Hi, our dealers keep asking for a stand-alone router that cuts assembled circuit boards out of their panels, for contract assemblers who now snap them apart by hand and crack solder joints. I'd like us to build about 120 a year. The operator has to be able to load one panel while another is being cut. Panels go up to 300 x 350 mm with parts up to 50 mm high, and each loading place carries 10 kg of fixture and work. Panels never lie in quite the same spot, so the machine has to find each one itself, and a board mustn't jump when its last tab goes. Cut edges should be within 0.1 mm of the drawing.

For pace we need 1,000 mm/s across the panel and 60,000 rpm at the cutter, with standard 3.175 mm shanks. Customers give us a bay 1.7 m wide and 1.4 m deep, screen included, and nothing may rise above 1.7 m even when it's open, because of their ducting. Total mass has to stay under 850 kg for their floors, and they want to roll it into place. Supply is 380 V three-phase, five wires, with 1.5 kW for the machine itself, plus air at 4 to 6 bar. They have their own dust extractor, which takes two 38 mm hoses. Our usual 20 inch screen (VESA 75), keyboard and mouse go on the right.

Hands will be close to a running cutter all day, so work to ISO 13855 for safety distances. The dealers want to list it near €32,000, which means it has to leave our shop for €14,000 or less. We can't carry big tooling bills at this volume. How you make it and who supplies what is up to you.

**Design reasoning**

**What the work asks of the machine**

The cutter needs little force. A 2 mm bit at 0.06 N m pushes with 0.06 / 0.001 = 60 N. Fast moves set the drives, and hands near the cutter set the layout.

**Loading one panel while another is cut**

1. Two tables run front to back under a fixed bridge, which carries the cross axis X and the lifting axis Z. A moving bridge over two fixed tables would carry its beam, over 30 kg, besides the 18.5 kg head. A table moves about 9 kg plus 10 kg of work.
2. The tables stand 400 mm apart and travel 545 mm. At the front the whole 350 mm fixture lies ahead of the housing.
3. A camera finds each panel. It sits 102 mm left of the bit, and both must reach both fixtures, so X travels 700 + 102 = 802 mm.

**Speed without losing the edge**

4. All linear axes use ground ball screws and size 15 rails. Belts would stretch in the position loop. At 3,000 rpm a 20 mm lead gives 1,000 mm/s; a 10 mm lead would give 500, which suits Z.
5. The X screw is 20 mm thick. Its longest free span is about 900 mm, and 15.1 × 10⁷ × root diameter / span² gives a limit near 3,200 rpm, with a fifth kept in hand. A 16 mm screw would reach 2,500, too little for X but enough for the shorter Y screws.
6. One 400 W motor size serves everywhere. X and Y at full load, the 350 W spindle and the 150 W PC add up to 1,300 W. With 750 W motors, X and Y alone would use the 1.5 kW.

| Axis | Needs | Has |
|---|---|---|
| X, Y | 60 N cutting | 359 N rated, 1,074 N peak |
| Z | 5.5 kg × 9.81 = 54 N | 718 N rated, 2,149 N peak |
| Z brake | 54 × 0.010 / 2π = 0.09 N m | 1.3 N m |
| Coupling | 3.8 N m peak | 4 N m |

7. At full speed X holds about 9.3 J in the head and 7.4 J in screw and rotor: 16.7 J / 1,074 N is about 16 mm. The buffers stand 20 mm beyond the range.
8. A 60 N push at the bit acts 155 mm below the lower Z carriages, which stand 90 mm from the upper pair. The lower pair takes 163 N; each carriage is rated 11.4 kN.
9. One milled bracket holds motor and fixed bearings in line on all four drives. The screw's far end floats, so it can warm and grow.

**A stiff bed within 850 kg**

10. The bed is 25 mm steel plate, about 240 kg, on twelve pads faced level after the frame is welded. A 40 mm plate would add 145 kg and pass the limit. A casting needs a pattern, which the cost aim rules out.
11. The beam is 120 × 100 × 10 tube. The head bends it by about 0.003 mm (FL³/48EI over 1,040 mm). Its posts are only 170 mm of tube between their plates, so X's peak thrust racks them about 0.002 mm.
12. Rails lie against milled shoulders, and round and diamond pins locate the main pieces.

**Boards that stay put, dust that doesn't**

13. Each kind of panel gets a nest on a 25.4 mm grid fixture. Two pins locate each board, and magnets draw a steel plate onto its corners, to hold it when the last tab parts.
14. A nylon shoe round the spindle nose leads dust into one hose; the second draws beside the camera. In the cut the shoe is 31 mm above a 1.6 mm board, and a brush fills all but 3 mm of the gap. The brush pulls off for a bit change.
15. Fixed trays cover the Y rails, and the tables straddle them. Shop air cools and seals the spindle.

**Hands and hood**

16. A light curtain over each loading well stops that table. A second, in the slot under the hood, then guards the cutter.
17. The hood opens 92 degrees and lies level at 1,477 mm. Standing upright it would reach 1,816. Two 200 N struts act 56 mm from the hinge: 22 N m against the 8 kg hood's 17. Shut, their lever is 7 mm, so the weight keeps it closed.
18. A sprung bolt in each jamb locks the hood through its side rib. With one bolt the folded sheet would twist, and its free corner would lift. After a stop the safety relay waits longer than the longest coast without braking, then draws both bolts back.

**Covers, cables and hoses**

19. Covers are folded sheet on a welded tube frame; moulded covers would need tools that 120 a year can't carry.
20. The X chain has a 96 mm radius and lies in a tray above the beam. Leads to the Z slide roll in arches between printed combs. Both hoses pass over the chain through the rear wall of the head's cable box and hang free to the rear ports.

**Making**

- Frame: sawn tube, welded and powder coated.
- Bed and beam: seats milled after cutting, deep enough to remove scale.
- Covers: laser cut and bent in 1.5 and 2 mm sheet; exposed edges are broken before coating.
- Brackets, saddles, slide and tables: milled 6061. Where an outline is cut on a carrier, that is faced off last.
- X body: one extrusion, its rail seats milled.
- Shoe, nozzle and combs: sintered nylon, since their ducts and snap seats need no tool.
- Bought: motors, drives, screws, rails, bearings, spindle, camera, safety parts, PC, chain, hoses, struts, feet and castors.

**Assembly and service**

1. Weld and coat the frame; fit feet and castors.
2. Fit floor, ducts, wired electrical plate and PC.
3. Bolt down the bed; add the divider.
4. Build both Y units.
5. Erect the bridge; build X, Z and the head.
6. Slide the housings in from the sides and add the roof; slide the console in from the front; add hood and screen.
7. Fit doors, rear wall and panels; test earthing and stops, then cut trial panels.

The front doors lift off for the electrics, and side panels come off for the PC and the X motor.

**Check against the brief**

- Loading during a cut: met in layout, as one fixture stands 5 mm ahead of the housing while the other is cut; the wells' guards are still to come.
- 300 × 350 mm: met; bit and camera both cover each fixture, across by X's 802 mm, and along as the tables run back to 795 mm where the bit needs 614 + 175 = 789.
- 50 mm parts: missed near the cut. They pass under the hood, at 717 against 730 mm, but parts over 29 mm must stand 28 mm from the bit, 34 mm at the shoe's front corners, and about 76 mm along the duct on its right. No other shoe fully cures this, as a 38 mm bit can't hold the spindle 50 mm clear of the board: do your customers' tall parts stand that near a cut?
- 10 kg a table: met; 19 kg × 9.81 = 186 N rests on four carriages of 11.4 kN each, and the drive has 359 N for a 60 N cut.
- Finding panels, boards staying put, 0.1 mm edges: to be tested. With 3.1 mm holes on 3 mm pins, a freed board can shift by up to 0.1 mm, the whole allowance, so the pins may need a closer fit, and the errors must also be summed.
- 1,000 mm/s, 60,000 rpm, 3.175 mm shank: met by rating.
- Bay: met, 1,522 × 1,250 of 1,700 × 1,400 mm over screen, isolator and hose ports.
- Height: met, 1,478 of 1,700 mm over the open hood's screw heads.
- Mass: met as drawn, 756 of 850 kg, which leaves 94 kg for the guards. Uneven ground can leave two castors carrying it, and the guards still to come add mass, so each castor must bear half the limit, 850 / 2 = 425 kg. That would overload 250 kg castors; the four are rated for 500 kg. They are 100 mm high, so their plates are welded up between the floor bearers.
- 380 V and air: met by rating, 400 V and 8 bar; the spindle's air need at 4 bar is to be confirmed. 1.5 kW: to be tested; the 1,300 W leave out Z, the second table and the 24 V loads, so the drives may have to take turns.
- Two 38 mm hoses and VESA 75 screen: met, with 38 mm ports. Keyboard and mouse: met, on the right below the screen.
- ISO 13855: missed at the slot and the wells. At the slot a 0.2 s spindle stop needs 2,000 × 0.2 = 400 mm; there are 153. Making that up would deepen the machine to about 1,500 mm, beyond the bay. With a switch alone, lifting the hood would need 1,600 × 0.2 = 320 mm, and there are 184; so its bolts hold it until the cutter, the head and both tables have stopped. Over the wells the beams lie about 50 mm above a board, where the standard asks for at least 100. All this needs its own risk assessment before sale, and the tables' stopping time is to be tested, as is the longest coast, which sets the bolts' delay. Each well needs a lid that stays locked unless its table is stopped at the front and a locked shutter closes the slot behind it; their room and cost have to be worked out.
- €14,000: not costed; parts, labour and the X body's extrusion die must be priced before release. Shared motors and brackets, the plate bed and folded covers serve it.
- Bearing pair under Z's 2,149 N peak: to be confirmed.

The lids and shutters aren't in the model that follows yet. They must be in it before we release the machine, and we need your answer on the tall parts by then.

design.py (build123d, millimetres) builds the pieces and their assembly, and ends with product, the parts list, where each made piece names the folder of its shop programs. Its other words: bodies: what moves as one, the first standing still; joins: how the copies of a body hold; joints: a tree, each at 0 in the pose drawn; holds_by: the pair that keeps a setting, or hand, or load; stops: copies that meet at the end of a range; loops: pins that close a linkage; couples: gears, screws, belts and cables; cables: drawn only; order: each copy with the way it comes from, and how far; show: about six seconds of the product at work; yearly: how many are made in a year; spec: the ratings, loads, sizes and flows of such a product; drives: what moves each axis; tools: tool points with their payload; unit: two parts of one bought reducer or screw. Part 1 of 6:

FILE: design.py
"""Twin-table PCB depaneling router: a fixed bridge with X and Z, and two tables that run in Y under it."""
import math
from collections import defaultdict
from contextlib import contextmanager
from functools import cache
from itertools import product as combinations

from build123d import *


UP, DOWN, LEFT, RIGHT, FRONT, REAR = (0, 0, 1), (0, 0, -1), (-1, 0, 0), (1, 0, 0), (0, -1, 0), (0, 1, 0)
SIDES = (-1, 1)
CUT = Mode.SUBTRACT
STANDING = (Align.CENTER, Align.CENTER, Align.MIN)


def pm(half, middle=0):
    """The two places at half to each side of middle."""
    return middle - half, middle + half


def row(pitch, count, middle=0):
    return tuple(middle + pitch * (k - (count - 1) / 2) for k in range(count))


def grid(xs, ys, zs):
    """All points of these coordinates, each a number or several."""
    return list(combinations(*(v if isinstance(v, (tuple, list)) else (v,) for v in (xs, ys, zs))))


def shifted(points, x=0, y=0, z=0):
    return [(p[0] + x, p[1] + y, p[2] + z) for p in points]


# ---------------------------------------------------------------- standard sizes
PITCH = {3: 0.5, 4: 0.7, 5: 0.8, 6: 1, 8: 1.25, 10: 1.5, 16: 2}
CORE = {3: 2.5, 4: 3.3, 5: 4.2, 6: 5, 8: 6.8, 10: 8.5, 16: 14}
CLEARANCE = {3: 3.4, 4: 4.5, 5: 5.5, 6: 6.6, 8: 9, 10: 11}
COUNTERBORE = {4: (8, 4.5), 5: (9.5, 5.5), 10: (18, 11)}  # diameter, depth
CAP_HEAD = {3: (5.5, 2.5), 4: (7, 3), 5: (8.5, 4), 6: (10, 5), 8: (13, 6), 10: (16, 8)}  # ISO 4762: head, key
BUTTON_HEAD = {3: (5.7, 1.65, 2), 4: (7.6, 2.2, 2.5), 5: (9.5, 2.75, 3), 6: (10.5, 3.3, 4)}  # ISO 7380: head, height, key
CAPTIVE_WASHER = {4: (12, 1), 6: (18, 1.6)}  # ISO 10673 L: diameter, thickness
DOWEL, DOWEL_L = 5, 12  # locating pins, round and diamond, for holes to ISO 286 H7
CLINCH = {3: (4.2, 6.3, 1.5), 4: (5.4, 7.9, 2), 6: (8.7, 11, 4)}  # self-clinching nuts: hole, body, height
STANDOFF_HOLE = 4.2
BORE_CHAMFER = 0.5  # lead-in of bearing, nut and pilot seats
THIN, THICK = 1.5, 2  # the two sheet gauges; each bends at an inner radius of one thickness

# ---------------------------------------------------------------- frame and cabinet; y = 0 is the cabinet's front
HALF = 614
DEPTH = 1190  # 1220 with the console's nose
MID_Y = DEPTH / 2
FRAME_Z0, FRAME_Z1 = 85, 600
TUBE_WALL, TUBE_R = 4, 5
POST_W, TUBE = 40, 60
INNER = HALF - POST_W
SILL = FRAME_Z0 + TUBE
RAIL_X = HALF - POST_W / 2
SIDE_RAIL_L = DEPTH - 2 * TUBE
TOP_SIDE_H = 120
PANEL_HOLE = 5.5  # for M4, with room for the scatter of a welded frame
FLOAT_HOLE = {4: 8, 6: 11}  # under a captive washer, where one weldment is screwed to another
DOOR_X, DOOR_PIN_X = 287, 140
CROSS_HOLES_X = (*pm(DOOR_PIN_X, -DOOR_X), *pm(DOOR_PIN_X, DOOR_X))  # door pins, band and rear panel
SIDE_HOLES_Y = row(450, 3)  # side panels, from the middle
SIDE_HOLES_Z = (FRAME_Z0 + 40, FRAME_Z1 - TOP_SIDE_H + 20)
CASE_BOLTS_Y = (-480, -220, 0, 220, 480)  # console and housing, from the middle
FLOOR_BEARERS_Y = (160, 420, 770, 1030)
FLOOR_SCREWS_X = row(440, 3)
FLOOR_T = 4
FLOOR = SILL + FLOOR_T
BED_BEARERS_Y = (120, 400, 740, 1075)
BED_BEARER_W, BED_BEARER_H, BED_BEARER_WALL = 100, 50, 6
BED_BEARER_TOP = FRAME_Z1 - TOP_SIDE_H + BED_BEARER_H
BED_BOLTS_X = row(520, 3)
BED, BED_T = 570, 25  # top of the base plate, as rolled
SEAT_DEEP, SEAT_R = 2, 7  # rails, drives and bridge stand in milled seats, all on one level
SEAT_Z = BED - SEAT_DEEP
BED_GAP, BED_SEAL = 4, (6, 20)  # to the frame all round, and the foam strip that shuts it
BED_HALF, BED_Y0, BED_Y1 = INNER - BED_GAP, THIN + 1 + TUBE + BED_GAP, DEPTH - POST_W - BED_GAP
LIFTING_HOLES = grid(pm(520), pm(275, 605), 0)  # for eye bolts
PAD, PAD_H = 60, BED - BED_T - BED_BEARER_TOP
FOOT_X, FOOT_Y, FOOT_D = 552, 85, 105
FOOT_PLATE_T, CASTOR_HOLES = 12, 70
CASTOR_X, CASTOR_Y, CASTOR_Z = INNER - 55, 250, 106  # each castor's plate lies up between two floor bearers
FOOT_PLATE_Z = FRAME_Z0 - FOOT_PLATE_T
BAND_Z = 542
DOOR_W, DOOR_H, DOOR_DEEP = 570, 393, 17.5
DOOR_SEAT_Y, DOOR_SEAT_T = 10, 1.6  # each door stands on two washers, over two tapered pins
DOOR_PIN_D, DOOR_PIN_L, DOOR_PIN_HOLE, DOOR_SIDE_PLAY = 8, 38, 8.8, 3
DOOR_PIN = [(0, -7), (2.4, -7), (3, -6.4), (3, -DOOR_SEAT_T), (2.3, -DOOR_SEAT_T), (2.3, 0), (DOOR_PIN_D / 2, 0), (DOOR_PIN_D / 2, DOOR_PIN_L - 10), (1.5, DOOR_PIN_L), (0, DOOR_PIN_L)]  # radius, z; M6
KEEPER_Z, KEEPER_T, KEEPER_PLAY = 24, 3, 3.4  # an unlocked door leans out 8 degrees, until its keepers meet the pins
DOOR_Z = SILL + DOOR_SEAT_T
PULL_X, PULL_Z = 163, 333  # from the door's middle and its lower edge
PULL_W, PULL_H, PULL_SCREWS = 90, 40, 40
PULL_POCKET = (70, 28)
STRIKE_Y, STRIKE_Z = DOOR_DEEP + 0.5, 506
FAN_Y, FAN_Z, FAN_HOLES = 255, 312, 105
PANEL_W, PANEL_Z0, PANEL_Z1 = 1100, 110, 515
REAR_SCREWS_Z = (SILL - DOOR_SEAT_Y, FRAME_Z1 - TUBE / 2)  # M6 below, M4 above
FRAME_EARTH, PANEL_EARTH = (HALF - POST_W, DEPTH - TUBE / 2, 250), (480, DEPTH, 280)  # earth studs, masked when coated
DOOR_EARTH_Z, SIDE_EARTH_Z, CONSOLE_EARTH_Y, HOUSING_EARTH_Y = 80, 250, 220, 940
LUG_REACH, LUG_BARREL = 16, 5.6
MAINS_AT, EXTRACTOR_AT = (-380, 200), (-310, 200)  # x, z in the rear panel
SUPPLY_Y, ISOLATOR_Z, REGULATOR_Z, AIR_INLET_Z = 1143, 900, 780, 870  # outside, behind the service panels: mains at the left, air at the right
SLOT_X, REAR_SLOT_Y, FRONT_SLOT_Y = 510, 998, 260  # cable ways in the base plate
CABLE_SLOT = (70, 44)
LANE, LANES, LAYER = 8.5, 7, 10  # each slot has three layers of seven lanes

# ---------------------------------------------------------------- console, housings and hood: side outlines as (y, z, outer radius)
WELL, WELL_Y, WELL_LIP, WELL_SIDE_LIP = 412, 71, 20, 14
FACE_Y, DECK_Z, CREASE_Z, ROOF = 430, 768, 897, 1268
NOSE = (-50, 733, 42)
SKIRT_Z = 620
SHOULDER = (466, ROOF, 62)
CASE_REAR = DEPTH - THICK
CASE_FLANGE = 36
DECK_SLOPE = math.degrees(math.atan2(DECK_Z - NOSE[1], FACE_Y - NOSE[0]))
FACE_LEAN = math.degrees(math.atan2(SHOULDER[0] - FACE_Y, ROOF - CREASE_Z))
CONSOLE_REAR = FACE_Y - 0.5
CONSOLE_LINE = [(CONSOLE_REAR, DECK_Z - 0.5 * math.tan(math.radians(DECK_SLOPE))), NOSE, (0, SKIRT_Z), (0, FRAME_Z1)]
BUTTON_X, BUTTON_Y, BUTTON_PITCH, BUTTON_HOLE = 480, 215, 55, 22.3
BUTTON_PLATE = (46, 212)
JAMB_DEEP, JAMB_Z = 55, 725
HINGE_Y, HINGE_Z, HINGE_GAP = 615, 1273, 6
HINGES_X, HINGE_L, HINGE_HOLES = row(274, 3), 62, (38, 22)  # holes: apart along the pin, and from it
HOOD_HALF, HOOD_Z, HOOD_RIB, HOOD_OPEN = 409, 730, 22, 92
LINTEL = 32
ROOF_SCREWS = grid(0, row(160, 4, 905), ROOF - 20)
WINDOW_Z, WINDOW_W, WINDOW_H, WINDOW_LAP, PANE_T = 1055, 680, 250, 20, 5
WINDOW_SCREWS_X, STRIP_T = row(220, 4), 5
STRUT_X, STRUT_RISE = 365, 11
STRUT_LOW, STRUT_HIGH = (497, 1110), (576, 1227)  # ball centres, the upper one with the hood shut: near dead centre, so that its weight keeps it down
STRUT_STROKE, STRUT_BLOCK_Y, STRUT_LUG_T = 78, (480, 505), 6
GUARD_Z = 762  # hood switch
JAMB_SWITCH_HOLES = grid(0, FACE_Y + 42, pm(12, GUARD_Z))
HOOD_BOLT, HOOD_BOLT_D = (FACE_Y + 12, 840), 8  # y, z of the bolts that lock the hood's ribs to the jambs
HOOD_LOCK_SCREWS = grid(0, 24, pm(12))  # from the bolt
STRAP_X, STRAP_R, STRAP_REACH = -392, 28, 58  # an earth strap lies in a U across the hinge line; its radius closes to 20 as the hood opens
HOOD_EARTH, STRAP_EARTH = grid(STRAP_X, pm(STRAP_R, HINGE_Y), ROOF)
ROOF_EARTH = (-370, 1130, ROOF - THICK)
REAR_WINDOW = (770, 265, 950)  # width, height, z of the middle
REAR_WINDOW_SCREWS = grid(row(260, 4), 0, pm(REAR_WINDOW[1] / 2 + 11))
REAR_WALL_SCREWS = grid(pm(RAIL_X), DEPTH, row(280, 3, 930)) + grid(row(300, 3), DEPTH, ROOF - 18)
PORT_X, PORT_Z, PORT_PLATE, PORT_T, PORT_L = 75, 1195, (312, 78), 4, 64
PORT_Y = CASE_REAR - 1 - PORT_L / 2  # the tubes' inner ends
PORT_SCREWS = grid(pm(144), 0, pm(28))
SERVICE_Y, SERVICE_Z, SERVICE_W, SERVICE_H = 840, 940, 480, 480  # opening in each side wall
SERVICE_SCREWS = grid(0, pm(SERVICE_W / 2 + 10), row(220, 3))
GROMMET_X, GROMMET_Z, GROMMET_HOLE = 482, 783, 16
MONITOR_GROMMETS = ((536, 938), (567, 938))
VIDEO_HOLE, USB_HOLE = 25, 20  # these pass the moulded plugs; their grommets are split
USB_X, USB_Z = (574, 595), 830

# ---------------------------------------------------------------- ball screw drives: z along the screw from its shoulder, -y toward the seat
SCREW_HEIGHT = 40
SERVO, SERVO_PILOT, SERVO_SHAFT, SERVO_SHAFT_L = 60, 50, 14, 30  # 60 frame AC servo
SERVO_L, BRAKE_SERVO_L = 90, 136
SERVO_HOLES = pm(70 / 2 / math.sqrt(2))  # on a circle of 70
BRACKET_HALF, BRACKET_L, BRACKET_FLOOR = 31, 79, -21
BRACKET_BOLTS = grid(pm(12.5), -SCREW_HEIGHT, (-30, -59))
BRACKET_DOWELS = grid(0, -SCREW_HEIGHT, (-30, -59))
BEARING_W, FIXED_BEARING, FLOAT_BEARING = 8, (12, 28), (10, 26)  # 7001 and 6000
BEARING_PROUD = 0.8  # the outer rings stand out of their seat, so that the cap clamps the narrowest pair too; its screws are drawn evenly to 1 N m
CAP, CAP_T, CAP_HOLES = 40, 5, pm(15)
SPACER_D, SPACER_BORE = 17, 12.1
SPACER_L, LOCK_NUT_L, JOURNAL_L, DRIVE_END, DRIVE_END_L = 6, 8, 32, 10, 15
COUPLING_D, COUPLING_L, COUPLING_Z = 32, 34, -34
COUPLING_SCREWS = grid(11, 4, (-6.5, 6.5 - COUPLING_L))
END_BLOCK_T, END_BLOCK_BOLTS = 16, pm(25)
BUFFER_L, BUFFER_Y = 20, -28
BUFFER_POST = 15  # at the nut's flange the buffer stands on a post, as long as flange and screw heads
OVERRUN = {"X": 20, "Y": 20, "Z": 6}  # from the end of the range to the buffer; from full speed the motors stop in 16, 13 and 2
NUT_FLANGE_T, HOUSING_L, HOUSING_FLOOR = 10, 40, -34
BALL_NUT = {  # screw, lead, body, body's length, flange, over its flats, screws, their places
    "X": (20, 20, 39, 37, 62, 46, 5, (21.65, 12.5)),
    "Y": (16, 20, 32, 36, 53, 38, 4, (18.2, 10.5)),
    "Z": (16, 10, 28, 47, 48, 40, 5, (13.45, 13.45))}
RAIL_W, RAIL_H, RAIL_SINK, RAIL_SHOULDER = 15, 15, 5.3, 3  # profile rail 15, screwed down with M4 against a shoulder
BLOCK_TOP, BLOCK_W, BLOCK_L, BLOCK_STEEL = 28, 34, 61.4, 39.4
BLOCK_HOLES = list(combinations(pm(13), pm(13)))
RAIL_PITCH = 60
SWITCH_HOLES, FLAG_HOLES, FLAG_REACH, FLAG_BLADE, FLAG_L = pm(14), pm(5), 70, 19, 30
LIMIT = FLAG_L / 2 + 2  # a limit switch trips 2 past the end of the range, and stays covered into the buffer

# ---------------------------------------------------------------- Y units
TABLE_X = 200
Y_FRONT, Y_STROKE = 250, 545  # table's middle at the loading end
TABLE_Y = {-1: Y_FRONT + 160, 1: Y_FRONT}
Y_SCREW_X = 415
Y_MARGIN = HOUSING_L / 2 + OVERRUN["Y"] + BUFFER_L
Y_SHOULDER, Y_END = Y_FRONT + Y_STROKE + Y_MARGIN, Y_FRONT - Y_MARGIN - BUFFER_POST
Y_RAILS, Y_RAIL_L, Y_RAIL_HOLES, Y_BLOCKS = pm(90), 780, 13, pm(50)
Y_RAIL_MID = Y_FRONT + Y_STROKE / 2
Y_GROOVE_W = 18  # each rail lies against the left flank of its seat
Y_GROOVES_X = [s * TABLE_X + x + (Y_GROOVE_W - RAIL_W) / 2 for s in SIDES for x in Y_RAILS]
Y_SWITCHES = (Y_FRONT - LIMIT, Y_FRONT + 40, Y_FRONT + Y_STROKE + LIMIT)
TABLE_W, TABLE_L, PLATE_T, Y_SADDLE_L = 330, 370, 10, 180
CHEEK_T, CHEEK_H = 12, 24
CHEEK_X, CHEEK_BOLTS, CHEEK_DOWELS = (TABLE_W - CHEEK_T) / 2, pm(65), pm(40)
Y_SADDLE_Z = SEAT_Z + BLOCK_TOP
TABLE_Z = Y_SADDLE_Z + PLATE_T + CHEEK_H
TABLE_BOLTS, TABLE_DOWELS = grid(pm(CHEEK_X), CHEEK_BOLTS, 0), grid(-CHEEK_X, CHEEK_DOWELS, 0)
Y_HOUSING_BOLTS = grid(row(17, 3, 139), pm(11), 0)
FIXTURE_W, FIXTURE_L = 300, 350
GRID_PITCH, GRID_COLUMNS, GRID_ROWS, GROOVE_W, GROOVE_DEEP = 25.4, 11, 13, 6, 4
FIXTURE_BOLTS = grid(pm(5 * GRID_PITCH), pm(6 * GRID_PITCH), 0)
FIXTURE_DOWELS = [(0, -6 * GRID_PITCH, 0), (GRID_PITCH, 6 * GRID_PITCH, 0)]
TRAY_W, TRAY_Y0, TRAY_Y1, TRAY_Z = 300, 30, 1040, 610  # the end lips stand a finger's width beyond the table's travel
TRAY_LIP = TABLE_Z - 3 - TRAY_Z
TRAY_MID = (TRAY_Y0 + TRAY_Y1) / 2
TRAY_SCREWS = grid(pm(125), pm(435), 0)
Y_COVER_X0, Y_COVER_X1, Y_COVER_TOP, Y_COVER_L, Y_COVER_MID = 380, 450, 646, 786, 543
Y_COVER_SCREWS = grid(Y_COVER_X1 + 11, row(170, 5), 0)

# ---------------------------------------------------------------- the work and its nest, from the panel's middle
WORK_Y = -3 * GRID_PITCH  # on the fixture
WORK, WORK_BOARD, WORK_PITCH, WORK_SLOT, WORK_TAB = (220, 168), (81, 61), (96, 76), 3, 4
WORK_BOARDS = grid(pm(WORK_PITCH[0] / 2), pm(WORK_PITCH[1] / 2), 0)
TAB_X, TAB_Y, TAB_HOLE = (WORK_BOARD[0] + WORK_SLOT) / 2, (WORK_BOARD[1] + WORK_SLOT) / 2, 10
WORK_TABS = [p for x, y, _ in WORK_BOARDS for p in grid(pm(TAB_X, x), y, 0) + grid(x, pm(TAB_Y, y), 0)]
WORK_CUTS, WORK_KERF = {2: RIGHT, 1: REAR}, 2.2  # the tabs that the bit parts first, and its way through each
WORK_CORNER = (32, 22)  # a board lies on its four corners: two have a pin, two a magnet beneath
WORK_PINS, WORK_MAGNETS = ([(x + s * WORK_CORNER[0], y + s * hand * WORK_CORNER[1], 0) for x, y, _ in WORK_BOARDS for s in SIDES] for hand in SIDES)
WORK_WINDOWS = ((69, 25), (45, 49))  # a cross, open for the parts on both sides of a board
WORK_PIN, WORK_PIN_L, WORK_PIN_PROUD, WORK_HOLE = 3, 12, 4, 3.1
WORK_PIN_SEAT = WORK_PIN - 0.02  # reamed under size: the press fit alone keeps a pin at its height
NEST_W, NEST_L, NEST_T, NEST_SINK, NEST_MAGNET = 228, 176, 15, 6.5, (10, 5)
NEST_SCREWS = grid(pm(4 * GRID_PITCH), pm(3 * GRID_PITCH), 0)
WORK_Z = TABLE_Z + 2 * PLATE_T + NEST_T

# ---------------------------------------------------------------- divider and light curtains
DIVIDER_W, DIVIDER_Y, DIVIDER_TOP, DIVIDER_T = 54, (78, 490), 728, 4
DIVIDER_SCREWS = grid(36, (150, 290, 430), BED)
CURTAIN_T, CURTAIN_W, CURTAIN_TOP = 13, 24, DIVIDER_TOP - THICK  # the upper beams pass over parts 50 high
CURTAINS = {"Well curtain": (346, (253, CURTAIN_TOP - 4 - CURTAIN_W / 2), UP),  # length, its middle as y and z, the edge that has the beams
            "Slot curtain": (72, (470, 686), FRONT)}
CURTAIN_PLATE_Z, CURTAIN_PLATE_SCREWS = 616, grid(Y_COVER_X1, (190, 320, 450), 626)

# ---------------------------------------------------------------- bridge and X module
BEAM_FACE, BEAM_Z, BEAM_HALF = 840, 822, 596
BEAM_W, BEAM_H, BEAM_WALL, BEAM_SKIM = 100, 120, 10, 2  # front and underside are milled
BEAM_Y, BEAM_SEAT = BEAM_FACE - BEAM_SKIM + BEAM_W / 2, BEAM_Z - BEAM_H / 2 + BEAM_SKIM
BRIDGE_X, BRIDGE_PLATE_T, BRIDGE_PLATE_W, BRIDGE_FOOT_L = 520, 13, 96, 162  # faced from 15 after welding
COLUMN = (50, 80, 6)
BRIDGE_FOOT_BOLTS, BRIDGE_CAP_BOLTS = grid(pm(32), pm(66), 0), grid(pm(38), pm(24), 0)
BRIDGE_DOWELS = grid(0, pm(66), 0)
HEAD_X, SPINDLE_X, STATION_X = -165, 40, -62  # spindle and camera from the head's middle
X_REACH = TABLE_X + FIXTURE_W / 2
X_RANGE = (-X_REACH - SPINDLE_X - HEAD_X, X_REACH - STATION_X - HEAD_X)  # bit and camera each cover both fixtures
SADDLE_X = HEAD_X - 100  # the saddle trails the head, which leaves room for the motor at the right
X_SADDLE_HALF, X_SADDLE_FORK, X_TONGUE = 66, 136, 20  # at the right the saddle forks, and passes the end plate's tongue
X_BODY_L = X_RANGE[1] - X_RANGE[0] + 2 * (X_SADDLE_HALF + OVERRUN["X"] + BUFFER_L)
X_BODY_MID = SADDLE_X + sum(X_RANGE) / 2
X_BODY_HALF, X_SEAT, X_CHANNEL, X_FLOOR = 60, 46, 25, 6
X_END_T, X_END_H = 12, 88
X_SHOULDER = X_BODY_MID + X_BODY_L / 2 + X_END_T + 8
X_RAILS, X_RAIL_L, X_RAIL_HOLES, X_BLOCKS = pm(41), 1010, 17, pm(46)
X_SADDLE_W0 = X_SEAT + BLOCK_TOP
X_SADDLE_T, X_FACE, X_RIB, X_RIB_T = 12, 100, 40, 12
X_BODY_DOWELS = grid(pm(330), 0, 0)
X_BODY_BOLTS = grid(row(220, 5), -X_FLOOR, pm(16))
X_END_BOLTS = grid(0, -39, pm(52)) + grid(0, -7, pm(41))
X_COVER_SCREWS = grid(row(215, 5), -20, X_BODY_HALF)
X_FLAG = -50  # from the head's middle
X_SWITCHES = tuple(HEAD_X + X_FLAG + x - X_BODY_MID for x in (X_RANGE[0] - LIMIT, X_RANGE[0] + 40, X_RANGE[1] + LIMIT))
X_SWITCH_W = X_FACE - FLAG_REACH + THIN / 2
X_HOUSING = (-11, 26)
X_HOUSING_BOLTS = grid((-2, 17), 0, pm(19))
X_STRIP_SCREWS = pm(14)
CHAIN_POST_X, CHAIN_TRAY_Z, CHAIN_TRAY_X = 343, 923, (-585, 465)
CHAIN_W, CHAIN_H, CHAIN_R, CHAIN_PITCH = 50, 30, 96, 20
CHAIN_LOOP_X, CHAIN_END_X, CHAIN_Z = -348, 430, CHAIN_TRAY_Z + THICK + CHAIN_H / 2
CHAIN_POST_BOLTS = pm(32)
CHAIN_STILL = CHAIN_LOOP_X + (X_RANGE[1] + OVERRUN["X"]) / 2  # right of this the chain never leaves its tray
CHAIN_TRAY_HALF, CHAIN_TRAY_EARTH = 46, (435, 15)  # x, z of the stud in its rear wall

# ---------------------------------------------------------------- head: its origin is on the Z body's floor, level with the X screw
HEAD_Y = BEAM_FACE - X_FACE - 12
Z_RANGE = (-40, 60)
Z_HALF, Z_CHANNEL, Z_SEAT, Z_FLOOR_T = 70, 39, 44, 12
Z_NUT = 32
Z_MARGIN = HOUSING_L / 2 + OVERRUN["Z"] + BUFFER_L
Z_SHOULDER, Z_END = Z_NUT + Z_RANGE[1] + Z_MARGIN, Z_NUT + Z_RANGE[0] - Z_MARGIN - BUFFER_POST
Z_TOP, Z_BOTTOM = Z_SHOULDER + BRACKET_L, Z_END - END_BLOCK_T
Z_RAILS, Z_RAIL_L, Z_RAIL_HOLES, Z_RAIL_MID = pm(49), 280, 5, 77
Z_BLOCKS = pm(45, 70)
Z_BODY_BOLTS, Z_BODY_DOWELS = grid((-28, 0, 26), 0, pm(X_RIB)), [(-14, 0, X_RIB), (13, 0, -X_RIB)]
Z_HOUSING_BOLTS = grid(pm(17), 0, pm(12))
Z_FLAG = 40
Z_SWITCHES = tuple(Z_FLAG + z for z in (Z_RANGE[0] - LIMIT, Z_RANGE[1] - 30, Z_RANGE[1] + LIMIT))
X_FLAG_Z = X_BODY_HALF + THIN + 11 + FLAG_BLADE
SLIDE_BACK, SLIDE_T = -Z_SEAT - BLOCK_TOP, 12
SLIDE_FACE = SLIDE_BACK - SLIDE_T
SPINDLE_Y, SPINDLE_D, SHANK = -114, 30, 3.175
CLAMP_Z, CLAMP_H, CLAMP_W, CLAMP_GAP, CLAMP_CAP_T = -53, 46, 64, 1, 21
CLAMP_BOTTOM = CLAMP_Z - CLAMP_H / 2
CLAMP_FACE = -CLAMP_GAP / 2 - CLAMP_CAP_T
CLAMP_BOLTS, CLAMP_DOWELS, CLAMP_SCREWS = grid(pm(22), 0, 0), grid(0, 0, pm(13)), grid(pm(23), 0, pm(11, 5))
SHOE_H, SHOE_BORE, SHOE_TAB_T, SHOE_SCREWS = 20, 34, 4, grid(pm(16), CLAMP_FACE, 5)  # from the clamp's underside
SHOE_MAGNET, SHOE_MAGNETS = (5, 3), grid(0, pm(21), -SHOE_H) + [(-21, 0, -SHOE_H)]  # they hold the brush, which pulls off for a change of bit
SHOE_BOTTOM = CLAMP_BOTTOM - SHOE_H
BIT_TIP, BIT_L, BIT_RING = -130, 38, 21  # when it cuts, the shoe is 31 above the board; each bit's ring sets its depth
BRUSH_BACK_T, BRUSH_TIP = 2, BIT_TIP + 5.5
HOSE_D, HOSE_BORE, HOSE_CUFF, HOSE_RIB, HOSE_BEND = 44, 38, 42, 9, 38
HOSE_Z = 283
HOSE_WAY = {  # x, z from the spigot up to the bend
    -1: [(-137, 0), (-137, 24), (-145, 110), (-134, 195), (-116, HOSE_Z - HOSE_BEND)],
    1: [(100, -58), (100, -30), (107, 90), (112, 185), (119, HOSE_Z - HOSE_BEND)]}
STAY_X, STAY_SCREWS_Z, STAY_T = {-1: -138, 1: 98}, (45, 85), 5
CAMERA_Y = -122
CAMERA, CAMERA_Z = 29, 43
STATION_FACE = CAMERA_Y - CAMERA / 2 - THIN
STATION_W, STATION_Z = 76, (4, 100, 136)
STATION_SCREWS, CAMERA_SCREWS = grid(pm(48), 0, (10, 85)), grid(pm(10), 0, pm(12, CAMERA_Z))
LID_SCREW = (-14, STATION_FACE, 87)
SHROUD_W, SHROUD_FACE, SHROUD_Z = 98, -160, (-72, 3)
SHROUD_SCREWS = grid(-35, 0, (-58, -16)) + grid(59, 0, (-17, -5))
IONISER_Z, THUMB_SCREW = 124, (-119, -27)
SIDE_PLATE_T, COVER_FACE, COVER_HALF, COVER_Z = 10, -126, 87, (176, 321)  # cover and side plates end above the slide's run into its upper buffer
SIDE_PLATE_BOLTS = grid(0, (-32, -14, 3), 188)
COVER_SCREWS = grid(pm(Z_HALF + SIDE_PLATE_T / 2), COVER_FACE, row(44, 3, 244))
BOX_PLAY = 0.1  # room for the cable box's powder coat at each side plate
BOX_HALF, BOX_Y, BOX_Z = Z_HALF + SIDE_PLATE_T + BOX_PLAY + THICK, (-76, 208), (288, 357)
BOX_SCREWS = grid(0, (-30, 2), 300)
BOX_STEP = (-60, 112)  # x, y: behind this the left wall stands further in, so that the chain keeps a straight run at the left end of X
CHAIN_TOP = (BEAM_Y - HEAD_Y, CHAIN_Z + 2 * CHAIN_R - BEAM_Z)
HANGERS, HANGER_HOLE = ((-22, 236), (114, 295)), 50  # x, z where the box's rear wall carries the hoses over the chain
BOX_EARTHS, COVER_EARTH = grid(BOX_HALF - THICK, (100, 60), 330), (0, COVER_FACE, 290)
COMB_X, COMB_Z, COMB_HIGH = 49, (168, 125), 24  # the slide's leads roll in an arch from two combs on the Z body to two on the slide
LEAD_SWING = 24  # the left comb's leads run this far past it, and bend clear of the chain's end
COMB_WAYS, COMB_SCREWS = {7: -9, 4: 0, 5: 9}, grid(0, pm(10), 0)  # a lead's diameter, and its place

# ---------------------------------------------------------------- monitor station
MONITOR_X, MONITOR_Y, MONITOR_Z, MONITOR_W, MONITOR_H, MONITOR_T = 646, 344, 1133, 468, 290, 40
MONITOR_KEYS = row(14, 5, 193)
VESA = grid(pm(37.5), 0, pm(37.5))  # VESA 75
STAND_W, STAND_T, STAND_Y = 125, 5, MONITOR_Y + MONITOR_T
KEY_TRAY_X, KEY_TRAY_Y, KEY_TRAY_Z = (503, 785), (182, 339), 887
KEY_TRAY_SCREWS = (grid(600, (260, 297), KEY_TRAY_Z), grid(680, (260, 297), KEY_TRAY_Z))
SHELF_X, SHELF_Y, SHELF_Z, SHELF_T = (634, 767), (166, 326), 790, 4
MOUSE_GROMMET = (sum(SHELF_X) / 2 - 5, SHELF_Y[1], SHELF_Z + 28)
ARM_X, ARM, ARM_WALL, ARM_PLATE_T = 550, 40, 3, 6
ARM_BOLTS, ARM_BACKING_T = grid(pm(32), pm(38), 0), 4

# ---------------------------------------------------------------- electrical plate
E_PLATE_Y, E_PLATE_HALF, E_PLATE_TOP = 398, 470, 440
E_STAYS = grid(pm(404), E_PLATE_Y + THICK, BED_BEARER_TOP - BED_BEARER_H)  # hang from a bed bearer, behind the plate's top
E_STAY_REACH, E_STAY_DROP, E_STAY_T = 22, 56, 3
DRIVES_X, DRIVES_Z, DRIVE_EARS = row(56, 4, -352), 305, pm(87)
INVERTER_X, FILTER_X = -190, -105
DIN_X, DIN_Z, DIN_L = 198, 362, 536
DIN_SCREWS = row(245, 3, DIN_X)
BOARD_X, BOARD_Z, BOARD_W, BOARD_H, BOARD_T = 50, 232, 170, 100, 1.6
BOARD_HOLES = grid(row(80, 3), pm(45), 0)
BOARD_PLUGS = {"Y1": (-62, -33), "Y2": (-34, -33), "X": (-6, -33), "Z": (22, -33), "left": (46, -33), "right": (64, -33),
               "card": (-42, 34), "brake": (15, 34), "extractor": (29, 34), "valve": (43, 34), "ioniser": (57, 34), "supply": (74, 18)}
VALVE_X, AIR_Z, AIR_EARS = 250, 235, pm(32)
REGULATOR_SCREWS = [(HALF, SUPPLY_Y + y, REGULATOR_Z) for y in AIR_EARS]
UNIT_SCREWS = grid((*DRIVES_X, INVERTER_X, FILTER_X), 0, tuple(DRIVES_Z + z for z in DRIVE_EARS)) + shifted(grid(AIR_EARS, 0, AIR_Z), VALVE_X)
RAIL_SCREWS = grid(DIN_SCREWS, 0, DIN_Z)
PC_AT, PC_SCREWS = (150, 580), grid(pm(175), pm(100), 0)
DUCT_X, DUCT_Y, DUCT_L, DUCT_SCREWS = SLOT_X, 640, 560, 160


# ================================================================ features
def flip(way):
    return tuple(-v for v in way)


def box(xs, ys, zs, mode=Mode.ADD):
    with Locations(tuple(min(v) for v in (xs, ys, zs))):
        Box(*(abs(b - a) for a, b in (xs, ys, zs)), align=Align.MIN, mode=mode)


def rod(points, way, d, length, mode=Mode.ADD):
    with Locations(*[Location(Plane(p, z_dir=way)) for p in points]):
        Cylinder(d / 2, length, align=STANDING, mode=mode)


def drill(points, way, d, depth):
    rod(points, way, d, depth, CUT)


def clear(points, way, m, depth):
    drill(points, way, CLEARANCE[m], depth)


def clinch_holes(points, way, m, depth):
    drill(points, way, CLINCH[m][0], depth)


def counterbore(points, way, m, depth, sink=None):
    clear(points, way, m, depth)
    drill(points, way, COUNTERBORE[m][0], sink or COUNTERBORE[m][1])


def tap(points, way, m, depth):
    """Blind tapped holes: the core hole runs 2 deeper than the thread, 3 from M6."""
    drill(points, way, CORE[m], depth + (2 if m < 6 else 3))
    drill(points, way, m, depth)


def seat(point, way, d, depth, through=False):
    """A bored seat with its lead-in, at both ends if it runs through."""
    drill([point], way, d, depth)
    for mouth, inward in [(Vector(point), Vector(way)), (Vector(point) + Vector(way) * depth, -Vector(way))][:1 + through]:
        with Locations(Plane(mouth, z_dir=inward)):
            Cone(d / 2 + BORE_CHAMFER, d / 2, BORE_CHAMFER, align=STANDING, mode=CUT)


def hexagon(point, way, flats, height, mode=Mode.ADD):
    with BuildSketch(Plane(point, z_dir=way)) as outline:
        RegularPolygon(flats / 2, 6, major_radius=False)
    extrude(outline.sketch, height, mode=mode)


def slab(plane, w, h, r, t, at=((0, 0),), mode=Mode.ADD):
    """Rectangles with round corners on a plane, t thick along its normal."""
    with BuildSketch(plane) as outline:
        with Locations(*at):
            RectangleRounded(w, h, r)
    extrude(outline.sketch, t, mode=mode)


def prism(plane, corners, t, mode=Mode.ADD):
    """A polygon on a plane, t thick along its normal; a third number is a corner's radius."""
    with BuildSketch(plane) as outline:
        with BuildLine():
            Polyline(*[c[:2] for c in corners], close=True)
        make_face()
        for c in corners:
            if len(c) > 2:
                fillet(outline.vertices().sort_by_distance((*c[:2], 0))[0], c[2])
    extrude(outline.sketch, t, dir=plane.z_dir, mode=mode)


def turned(profile, mode=Mode.ADD):
    """A profile of (radius, z), revolved about z."""
    with BuildSketch(Plane.XZ) as section:
        with BuildLine():
            Polyline(*profile, close=True)
        make_face()
    revolve(section.sketch, Axis.Z, mode=mode)


def hollow(plane, w, h, wall, r, length):
    """A length of rectangular tube, centred on the plane."""
    with BuildSketch(plane) as section:
        RectangleRounded(w, h, r)
        RectangleRounded(w - 2 * wall, h - 2 * wall, r - wall, mode=CUT)
    extrude(section.sketch, length / 2, both=True)


def trace(line, t, inset):
    """Draws a sheet's line with its bends, inset to the left, and gives its two ends. A third number is a bend's outer radius."""
    points = [Vector(p[:2]) for p in line]
    ways = [(b - a).normalized() for a, b in zip(points, points[1:])]
    lefts = [Vector(-w.Y, w.X) * inset for w in ways]
    start = last = points[0] + lefts[0]
    for k in range(1, len(points) - 1):
        turn = math.atan2(ways[k - 1].cross(ways[k]).Z, ways[k - 1].dot(ways[k]))
        radius = (line[k][2] if len(line[k]) > 2 else 2 * t) - t * (turn < 0)
        reach = radius * math.tan(abs(turn) / 2)
        a, b = points[k] - ways[k - 1] * reach + lefts[k - 1], points[k] + ways[k] * reach + lefts[k]
        if inset < radius or turn < 0:
            Line(last, a)
            TangentArc(a, b, tangent=ways[k - 1])
        else:  # further in than the bend's centre the line has a corner
            b = points[k] + (lefts[k - 1] + lefts[k]) / (1 + math.cos(turn))
            Line(last, b)
        last = b
    Line(last, points[-1] + lefts[-1])
    return start, points[-1] + lefts[-1]


def bent(plane, line, t, span, insets=None, mode=Mode.ADD):
    """Sheet of thickness t to the left of a line on a plane, over a span along the plane's normal."""
    with BuildSketch(plane.offset(min(span))) as section:
        with BuildLine():
            near, far = (trace(line, t, inset) for inset in insets or (0, t))
            Line(near[0], far[0])
            Line(near[1], far[1])
        make_face()
    extrude(section.sketch, abs(span[1] - span[0]), dir=plane.z_dir, mode=mode)


def web(plane, line, t, closing, span):
    """A flat plate that follows a sheet's outer line and is closed by further corners."""
    with BuildSketch(plane.offset(min(span))) as outline:
        with BuildLine():
            first, last = trace(line, t, 0)
            Polyline(last, *[Vector(c) for c in closing], first)
        make_face()
    extrude(outline.sketch, abs(span[1] - span[0]), dir=plane.z_dir)


def on_plane(plane, points):
    return [tuple(plane.from_local_coords(p)) for p in points]


def deck(x, y):
    """The console's sloping top at x, y."""
    return Plane((x, y, DECK_Z - (FACE_Y - y) * math.tan(math.radians(DECK_SLOPE)))).rotated((DECK_SLOPE, 0, 0))


def leaning(x, z):
    """The leaning front of the housings and the shut hood at x, z; its normal points out."""
    return Plane((x, FACE_Y + (z - CREASE_Z) * math.tan(math.radians(FACE_LEAN)), z)).rotated((90 - FACE_LEAN, 0, 0))


XZ = Plane((0, 0, 0), RIGHT, FRONT)  # sketch x, z; its normal points to the front
DRIVE_X = Plane((X_SHOULDER, BEAM_FACE - SCREW_HEIGHT, BEAM_Z), DOWN, LEFT)
DRIVE_Y = {s: Plane((s * Y_SCREW_X, Y_SHOULDER, SEAT_Z + SCREW_HEIGHT), RIGHT, FRONT) for s in SIDES}
DRIVE_Z = Plane((0, -SCREW_HEIGHT, Z_SHOULDER), RIGHT, DOWN)  # in the head
THREAD_L = {"X": X_SHOULDER - X_BODY_MID + X_BODY_L / 2 + 2, "Y": Y_SHOULDER - Y_END + 4, "Z": Z_SHOULDER - Z_END + 4}
END_BOLTS = {axis: grid(END_BLOCK_BOLTS, -SCREW_HEIGHT, THREAD_L[axis] + BEARING_W / 2) for axis in "YZ"}
BED_DOWELS = [p for s in SIDES for p in on_plane(DRIVE_Y[s], BRACKET_DOWELS) + shifted(BRIDGE_DOWELS, s * BRIDGE_X, BEAM_Y, SEAT_Z)]
BED_SEATS = {  # width and length: their middles
    (Y_GROOVE_W, Y_RAIL_L + 16): grid(Y_GROOVES_X, Y_RAIL_MID, 0),
    (2 * BRACKET_HALF + 6, BRACKET_L + 6): grid(pm(Y_SCREW_X), Y_SHOULDER + BRACKET_L / 2, 0),
    (2 * BRACKET_HALF + 6, END_BLOCK_T + 6): grid(pm(Y_SCREW_X), Y_SHOULDER - THREAD_L["Y"] - BEARING_W / 2, 0),
    (BRIDGE_PLATE_W + 4 + 2 * SEAT_R, BRIDGE_FOOT_L + 4): grid(pm(BRIDGE_X + SEAT_R), BEAM_Y, 0)}


def nut_holes(axis):
    a, b = BALL_NUT[axis][7]
    return list(combinations(pm(a), pm(b)))


Y_BLOCK_SCREWS = [(x + across, y + along, PLATE_T) for x in Y_RAILS for y in Y_BLOCKS for along, across in BLOCK_HOLES]
X_BLOCK_SCREWS = [(x + along, -X_SADDLE_W0 - X_SADDLE_T, z + across) for x in X_BLOCKS for z in X_RAILS for along, across in BLOCK_HOLES]
Z_BLOCK_SCREWS = [(x + across, SLIDE_FACE, z + along) for x in Z_RAILS for z in Z_BLOCKS for along, across in BLOCK_HOLES]


# ================================================================ welded frame
@cache
def make_corner_post():
    with BuildPart() as post:
        hollow(Plane.XY, POST_W, TUBE, TUBE_WALL, TUBE_R, FRAME_Z1 - FRAME_Z0)
    return post.part


@cache
def make_bottom_cross_rail():
    with BuildPart() as rail:
        hollow(Plane.YZ, TUBE, TUBE, TUBE_WALL, TUBE_R, 2 * INNER)
        drill(grid(CROSS_HOLES_X, DOOR_SEAT_Y - TUBE / 2, TUBE / 2), DOWN, 6, TUBE_WALL)
    return rail.part


@cache
def make_top_cross_rail():
    with BuildPart() as rail:
        hollow(Plane.YZ, TUBE, POST_W, TUBE_WALL, TUBE_R, 2 * INNER)
        drill(grid(CROSS_HOLES_X, 0, POST_W / 2), DOWN, 4, TUBE_WALL)
    return rail.part


@cache
def make_bottom_side_rail():
    with BuildPart() as rail:
        hollow(XZ, POST_W, TUBE, TUBE_WALL, TUBE_R, SIDE_RAIL_L)
        drill(grid(POST_W / 2, SIDE_HOLES_Y, SIDE_HOLES_Z[0] - FRAME_Z0 - TUBE / 2), LEFT, 4, TUBE_WALL)
    return rail.part


@cache
def make_top_side_rail():
    with BuildPart() as rail:
        hollow(XZ, POST_W, TOP_SIDE_H, TUBE_WALL, TUBE_R, SIDE_RAIL_L)
        drill(grid(POST_W / 2, SIDE_HOLES_Y, SIDE_HOLES_Z[1] - FRAME_Z1 + TOP_SIDE_H / 2), LEFT, 4, TUBE_WALL)
        drill(grid(0, CASE_BOLTS_Y, TOP_SIDE_H / 2), DOWN, FLOAT_HOLE[6], TUBE_WALL)
        drill(grid(0, CASE_BOLTS_Y, -TOP_SIDE_H / 2), UP, 20, TUBE_WALL)  # for the driver
    return rail.part


@cache
def make_floor_bearer():
    with BuildPart() as bearer:
        hollow(Plane.YZ, TUBE, TUBE, TUBE_WALL, TUBE_R, 2 * INNER)
        drill(grid(FLOOR_SCREWS_X, 0, TUBE / 2), DOWN, 4, TUBE_WALL)
    return bearer.part


@cache
def make_bed_bearer():
    with BuildPart() as bearer:
        hollow(Plane.YZ, BED_BEARER_W, BED_BEARER_H, BED_BEARER_WALL, BED_BEARER_WALL + 2, 2 * INNER)
        drill(grid(BED_BOLTS_X, 0, BED_BEARER_H / 2), DOWN, 14, BED_BEARER_WALL)  # clear the bolts' tips and vent the tube
        drill([(x, y + E_STAY_REACH - BED_BEARERS_Y[1], -BED_BEARER_H / 2) for x, y, _ in E_STAYS], UP, 6, BED_BEARER_WALL)
    return bearer.part


@cache
def make_bed_pad():
    with BuildPart() as pad:
        Box(PAD, PAD, PAD_H, align=STANDING)
        drill([(0, 0, 0)], UP, 10, PAD_H)
    return pad.part


@cache
def make_foot_plate():
    with BuildPart() as plate:
        slab(Plane.XY, 116, 160, 8, FOOT_PLATE_T, [(0, 15)])
        drill([(0, 0, 0)], UP, 16, FOOT_PLATE_T)
    return plate.part


@cache
def make_castor_plate():
    """Welded between two floor bearers and to a side rail; z = 0 is the castor's seat."""
    with BuildPart() as plate:
        box(pm(INNER - CASTOR_X), [y - CASTOR_Y for y in (FLOOR_BEARERS_Y[0] + TUBE / 2, FLOOR_BEARERS_Y[1] - TUBE / 2)], (0, FOOT_PLATE_T))
        drill(grid(pm(CASTOR_HOLES / 2), pm(CASTOR_HOLES / 2), 0), UP, 8, FOOT_PLATE_T)
    return plate.part


@cache
def make_door_strike():
    """The doors close on its front; the cams of their locks turn up behind it."""
    height = FRAME_Z1 - THIN - POST_W - STRIKE_Z
    with BuildPart() as strike:
        bent(Plane.YZ, [(25, height), (0, height), (0, 0)], THICK, pm(INNER - 20))
    return strike.part


# ================================================================ cabinet
@cache
def make_black_band():
    with BuildPart() as band:
        bent(Plane.YZ, [(45, 0), (0, 0), (0, BAND_Z - FRAME_Z1)], THIN, pm(INNER - 1))
        drill(grid(CROSS_HOLES_X, THIN + TUBE / 2, 0), DOWN, PANEL_HOLE, THIN)
    return band.part


DOOR_NUTS = [(x + dx, THIN, PULL_Z) for x in pm(PULL_X) for dx in pm(PULL_SCREWS)]


@cache
def make_door():
    half, edge = DOOR_W / 2, 2 * THIN
    with BuildPart() as door:
        bent(Plane.YZ, [(DOOR_DEEP, DOOR_H), (0, DOOR_H), (0, 0), (DOOR_DEEP, 0)], THIN, pm(half - edge))
        bent(Plane.XY, [(-half, DOOR_DEEP), (-half, 0), (half, 0), (half, DOOR_DEEP)], THIN, (edge, DOOR_H - edge))
        slab(XZ, *PULL_POCKET, 2, -THIN, [(x, PULL_Z) for x in pm(PULL_X)], CUT)
        clinch_holes(DOOR_NUTS, FRONT, 3, THIN)
        with BuildSketch(XZ):  # the lock's hole, with two flats
            with Locations((0, PULL_Z)):
                Circle(19.2 / 2)
                Rectangle(16.2, 20, mode=Mode.INTERSECT)
        extrude(amount=-THIN, mode=CUT)
        drill([(-DOOR_PIN_X, DOOR_SEAT_Y, 0)], UP, DOOR_PIN_HOLE, THIN)  # one pin locates the door; the other has a slot
        with BuildSketch():
            with Locations((DOOR_PIN_X, DOOR_SEAT_Y)):
                SlotOverall(DOOR_PIN_HOLE + 2 * DOOR_SIDE_PLAY, DOOR_PIN_HOLE)
        extrude(amount=THIN, mode=CUT)
    return door.part


@cache
def make_door_keeper():
    """A staple on the door's inner face, round a pin; its origin is on the pin's axis."""
    face, inner, back = THIN - DOOR_SEAT_Y, DOOR_PIN_HOLE / 2 + DOOR_SIDE_PLAY, DOOR_PIN_D / 2 + KEEPER_PLAY
    outer, rear = inner + 9, back + 6
    with BuildPart() as keeper:
        prism(Plane.XY, [(-outer, face), (-inner, face), (-inner, back, 2), (inner, back, 2), (inner, face), (outer, face), (outer, rear, 5), (-outer, rear, 5)], KEEPER_T)
    return keeper.part


@cache
def make_door_pin():
    with BuildPart() as pin:
        turned(DOOR_PIN)
        drill([(-DOOR_PIN_D / 2, 0, DOOR_PIN_L - 18)], RIGHT, 2.5, DOOR_PIN_D)  # for a tommy bar
    return pin.part


@cache
def make_side_panel():
    with BuildPart() as panel:
        slab(Plane.YZ, PANEL_W, PANEL_Z1 - PANEL_Z0, 8, THICK, [(0, (PANEL_Z0 + PANEL_Z1) / 2)])
        drill(grid(0, SIDE_HOLES_Y, SIDE_HOLES_Z), RIGHT, PANEL_HOLE, THICK)
        drill([(0, 0, SIDE_EARTH_Z)], RIGHT, 6, THICK)
        clear(grid(0, pm(FAN_HOLES / 2, FAN_Y), pm(FAN_HOLES / 2, FAN_Z)), RIGHT, 4, THICK)
        with BuildSketch(Plane.YZ):
            for z in row(10, 11):
                with Locations((FAN_Y, FAN_Z + z)):
                    SlotOverall(2 * round(math.sqrt(57 ** 2 - z ** 2)), 6)
        extrude(amount=THICK, mode=CUT)
    return panel.part


@cache
def make_rear_panel():
    with BuildPart() as panel:
        slab(XZ, 2 * RAIL_X, 490, 8, -THICK, [(0, 345)])
        drill(grid(CROSS_HOLES_X, 0, REAR_SCREWS_Z[0]), REAR, 8, THICK)
        drill(grid(CROSS_HOLES_X, 0, REAR_SCREWS_Z[1]), REAR, PANEL_HOLE, THICK)
        for (x, z), d in ((MAINS_AT, 25.5), (EXTRACTOR_AT, 25.5), (PANEL_EARTH[::2], 6)):
            drill([(x, 0, z)], REAR, d, THICK)
    return panel.part


@cache
def make_floor_plate():
    with BuildPart() as plate:
        slab(Plane.XY, 2 * BED_HALF, SIDE_RAIL_L - 8, 6, FLOOR_T, [(0, MID_Y)])
        drill(grid(FLOOR_SCREWS_X, FLOOR_BEARERS_Y, 0), UP, PANEL_HOLE, FLOOR_T)
        drill(shifted(PC_SCREWS, *PC_AT) + grid(pm(DUCT_X), pm(DUCT_SCREWS, DUCT_Y), 0), UP, 4, FLOOR_T)
    return plate.part


@cache
def make_electrical_plate():
    top = E_PLATE_TOP - FLOOR - THICK
    with BuildPart() as plate:
        bent(Plane.YZ, [(-18, top), (0, top), (0, 0), (42, 0)], THICK, pm(E_PLATE_HALF))
        drill(grid(FLOOR_SCREWS_X, FLOOR_BEARERS_Y[1] - E_PLATE_Y, 0), UP, PANEL_HOLE, THICK)
        clinch_holes(shifted(UNIT_SCREWS + RAIL_SCREWS, z=-FLOOR), REAR, 4, THICK)
        drill([(BOARD_X + x, 0, BOARD_Z + z - FLOOR) for x, z, _ in BOARD_HOLES], REAR, STANDOFF_HOLE, THICK)
        with BuildSketch(XZ):  # slots for the stays take up the frame's scatter
            with Locations(*[(x, z - E_STAY_DROP - FLOOR) for x, _, z in E_STAYS]):
                SlotOverall(10, CLEARANCE[6], rotation=90)
        extrude(amount=-THICK, mode=CUT)
    return plate.part


@cache
def make_plate_stay():
    with BuildPart() as stay:
        bent(Plane.YZ, [(E_STAY_REACH + 13, 0), (0, 0), (0, -E_STAY_DROP - 14)], E_STAY_T, pm(22))
        drill([(0, E_STAY_REACH, 0)], DOWN, 7.5, E_STAY_T)
        clinch_holes([(0, 0, -E_STAY_DROP)], REAR, 6, E_STAY_T)
    return stay.part


@cache
def make_io_board():
    with BuildPart() as board:
        Box(BOARD_W, BOARD_H, BOARD_T, align=STANDING)
        drill(BOARD_HOLES, UP, 3.2, BOARD_T)
    return board.part

# ================================================================ base plate and bridge
@cache
def make_base_plate():
    """Its top is z = 0; x and y are the machine's."""
    with BuildPart() as plate:
        slab(Plane.XY, 2 * BED_HALF, BED_Y1 - BED_Y0, 3, -BED_T, [(0, (BED_Y0 + BED_Y1) / 2)])
        slab(Plane.XY, *CABLE_SLOT, 12, -BED_T, list(combinations(pm(SLOT_X), (FRONT_SLOT_Y, REAR_SLOT_Y))), CUT)
        for size, middles in BED_SEATS.items():
            slab(Plane.XY, *size, SEAT_R, -SEAT_DEEP, middles, CUT)
        counterbore(grid(BED_BOLTS_X, BED_BEARERS_Y, 0), DOWN, 10, BED_T)
        drill(shifted(BED_DOWELS, z=-BED), DOWN, DOWEL, BED_T)
        tap(LIFTING_HOLES, DOWN, 10, 17)
        tap(shifted(DIVIDER_SCREWS, z=-BED), DOWN, 5, 11)
        for s in SIDES:
            tap(grid([s * TABLE_X + x for x in Y_RAILS], row(RAIL_PITCH, Y_RAIL_HOLES, Y_RAIL_MID), -SEAT_DEEP), DOWN, 4, 13)
            tap([(s * TABLE_X, y + dy, 0) for y in Y_SWITCHES for dy in SWITCH_HOLES], DOWN, 3, 7)
            tap(shifted(on_plane(DRIVE_Y[s], BRACKET_BOLTS + END_BOLTS["Y"]), z=-BED) + shifted(TRAY_SCREWS, s * TABLE_X, TRAY_MID), DOWN, 5, 11)
            tap([(s * x, Y_COVER_MID + y, 0) for x, y, _ in Y_COVER_SCREWS], DOWN, 4, 9)
            drill(shifted(BRIDGE_FOOT_BOLTS, s * BRIDGE_X, BEAM_Y), DOWN, 10, BED_T)
    return plate.part


@cache
def make_bridge_foot():
    with BuildPart() as foot:
        slab(Plane.XY, BRIDGE_PLATE_W, BRIDGE_FOOT_L, 6, BRIDGE_PLATE_T)
        clear(BRIDGE_FOOT_BOLTS, UP, 10, BRIDGE_PLATE_T)
        drill(BRIDGE_DOWELS, UP, DOWEL, BRIDGE_PLATE_T)
        drill([(0, 0, 0)], UP, 20, BRIDGE_PLATE_T)  # vent
    return foot.part


@cache
def make_bridge_column():
    with BuildPart() as column:
        hollow(Plane.XY, *COLUMN, COLUMN[2] + 3, BEAM_SEAT - SEAT_Z - 2 * BRIDGE_PLATE_T)
    return column.part


@cache
def make_bridge_cap():
    with BuildPart() as cap:
        box(pm(BRIDGE_PLATE_W / 2), pm(BEAM_W / 2 - 3), (0, BRIDGE_PLATE_T))
        drill(BRIDGE_CAP_BOLTS, UP, 8, BRIDGE_PLATE_T)
        drill([(0, 0, 0)], UP, DOWEL, BRIDGE_PLATE_T)
    return cap.part


BEAM_DOWELS = shifted(on_plane(DRIVE_X, BRACKET_DOWELS) + shifted(X_BODY_DOWELS, X_BODY_MID, BEAM_FACE, BEAM_Z), 0, -BEAM_Y, -BEAM_Z)
POST_DOWELS = grid(pm(BRIDGE_X), 0, BEAM_SEAT - BEAM_Z)


@cache
def make_beam():
    face, low, top = BEAM_FACE - BEAM_Y, BEAM_SEAT - BEAM_Z, BEAM_H / 2
    bolts = [p for s in SIDES for p in shifted(BRIDGE_CAP_BOLTS, s * BRIDGE_X)]
    with BuildPart() as beam:
        hollow(Plane.YZ, BEAM_W, BEAM_H, BEAM_WALL, BEAM_WALL + 3, 2 * BEAM_HALF)
        box(pm(BEAM_HALF), (face - BEAM_SKIM, face), pm(top), CUT)  # the module's seat
        box(pm(BEAM_HALF), pm(BEAM_W / 2), (-top, low), CUT)  # the seat on the posts
        drill([(X_BODY_MID + x, face, z) for x, _, z in X_BODY_BOLTS], REAR, 6, BEAM_WALL)
        drill(shifted(on_plane(DRIVE_X, BRACKET_BOLTS), 0, -BEAM_Y, -BEAM_Z), REAR, 5, BEAM_WALL)
        drill(BEAM_DOWELS, REAR, DOWEL, BEAM_WALL)
        clear(shifted(bolts, z=low), UP, 8, BEAM_WALL)
        drill(POST_DOWELS, UP, DOWEL, BEAM_WALL)
        drill(shifted(bolts, z=top), DOWN, 18, BEAM_WALL)  # for the driver
        drill(grid(pm(CHAIN_POST_X), CHAIN_POST_BOLTS, top), DOWN, 5, BEAM_WALL)
    return beam.part


# ================================================================ pieces that all four drives share
@cache
def make_motor_bracket():
    """Carries the fixed bearings and the motor's pilot in one line; the coupling turns in its pocket."""
    face = -BEARING_PROUD
    with BuildPart() as bracket:
        box(pm(BRACKET_HALF), (-SCREW_HEIGHT, SERVO / 2), (-BRACKET_L, face))
        slab(XZ.offset(-SERVO / 2), 42, 49, 6.5, SERVO / 2 - BRACKET_FLOOR, [(0, -44.5)], CUT)
        seat((0, 0, face), DOWN, FIXED_BEARING[1], 2 * BEARING_W + face)
        drill([(0, 0, face)], DOWN, 24, 22)
        drill([(0, 0, -BRACKET_L)], UP, 36, 12)
        seat((0, 0, -BRACKET_L), UP, SERVO_PILOT, 4)
        tap(grid(SERVO_HOLES, SERVO_HOLES, -BRACKET_L), UP, 4, 10)
        tap(grid(CAP_HOLES, CAP_HOLES, face) + [(0, BUFFER_Y, face)], DOWN, 4, 10)
        counterbore(shifted(BRACKET_BOLTS, y=SCREW_HEIGHT + BRACKET_FLOOR), FRONT, 5, SCREW_HEIGHT + BRACKET_FLOOR, 6)
        drill(BRACKET_DOWELS, REAR, DOWEL, SCREW_HEIGHT + BRACKET_FLOOR)
    return bracket.part


@cache
def make_bearing_cap():
    with BuildPart() as cap:
        slab(Plane.XY, CAP, CAP, 4, CAP_T)
        drill([(0, 0, 0)], UP, 23, CAP_T)
        clear(grid(CAP_HOLES, CAP_HOLES, 0), UP, 4, CAP_T)
    return cap.part


@cache
def make_bearing_spacer():
    with BuildPart() as spacer:
        Cylinder(SPACER_D / 2, SPACER_L, align=STANDING)
        drill([(0, 0, 0)], UP, SPACER_BORE, SPACER_L)
    return spacer.part


@cache
def make_end_block():
    """The floating bearing's seat on Y and Z; z = 0 is its middle."""
    foot, half = -SCREW_HEIGHT + 12, END_BLOCK_T / 2
    with BuildPart() as block:
        prism(Plane.XY.offset(-half), [(-BRACKET_HALF, -SCREW_HEIGHT), (BRACKET_HALF, -SCREW_HEIGHT), (BRACKET_HALF, foot), (16.5, foot, 3.5), (16.5, 19, 6),
                                       (-16.5, 19, 6), (-16.5, foot, 3.5), (-BRACKET_HALF, foot)], END_BLOCK_T)
        seat((0, 0, -half), UP, FLOAT_BEARING[1], END_BLOCK_T, True)
        tap([(0, BUFFER_Y, -half)], UP, 4, 10)
        clear(grid(END_BLOCK_BOLTS, foot, 0), FRONT, 5, 12)
    return block.part


@cache
def make_switch_flag():
    """Its foot lies on z = 0; the blade passes through the slots of the X or Z switches."""
    with BuildPart() as flag:
        bent(Plane.YZ, [(22, THIN), (0, THIN), (0, FLAG_REACH), (-FLAG_BLADE, FLAG_REACH)], THIN, pm(FLAG_L / 2))
        clear(grid(FLAG_HOLES, 14, 0), UP, 3, THIN)
    return flag.part


# ================================================================ Y units, drawn for the right side; the left one is the same, turned round
@cache
def make_y_nut_housing():
    foot = BLOCK_TOP - SCREW_HEIGHT
    with BuildPart() as housing:
        prism(XZ.offset(-HOUSING_L / 2), [(-100, HOUSING_FLOOR), (28, HOUSING_FLOOR), (28, 24), (-28, 24), (-28, foot, 7), (-100, foot)], HOUSING_L)
        seat((0, -HOUSING_L / 2, 0), REAR, BALL_NUT["Y"][2], HOUSING_L, True)
        for s in SIDES:
            tap([(x, s * HOUSING_L / 2, z) for x, z in nut_holes("Y")], (0, -s, 0), 4, 12)
        tap(shifted(Y_HOUSING_BOLTS, TABLE_X - Y_SCREW_X, 0, foot), DOWN, 5, 14)
    return housing.part


@cache
def make_y_saddle():
    with BuildPart() as saddle:
        box(pm(TABLE_W / 2), pm(Y_SADDLE_L / 2), (0, PLATE_T))
        slab(Plane.XY, 100, 50, 10, PLATE_T, [(0, y) for y in pm(50)], CUT)
        counterbore(Y_BLOCK_SCREWS, DOWN, 4, PLATE_T)
        counterbore(shifted(Y_HOUSING_BOLTS, z=PLATE_T), DOWN, 5, PLATE_T)
        drill(TABLE_BOLTS, UP, 5, PLATE_T)
        drill(TABLE_DOWELS, UP, DOWEL, PLATE_T)
        drill(grid(14, FLAG_HOLES, 0), UP, 3, PLATE_T)
    return saddle.part


@cache
def make_y_flag():
    with BuildPart() as flag:
        bent(XZ, [(22, 0), (-THIN / 2, 0), (-THIN / 2, BED + 11 - Y_SADDLE_Z)], THIN, pm(FLAG_L / 2))
        clear(grid(14, FLAG_HOLES, 0), DOWN, 3, THIN)
    return flag.part
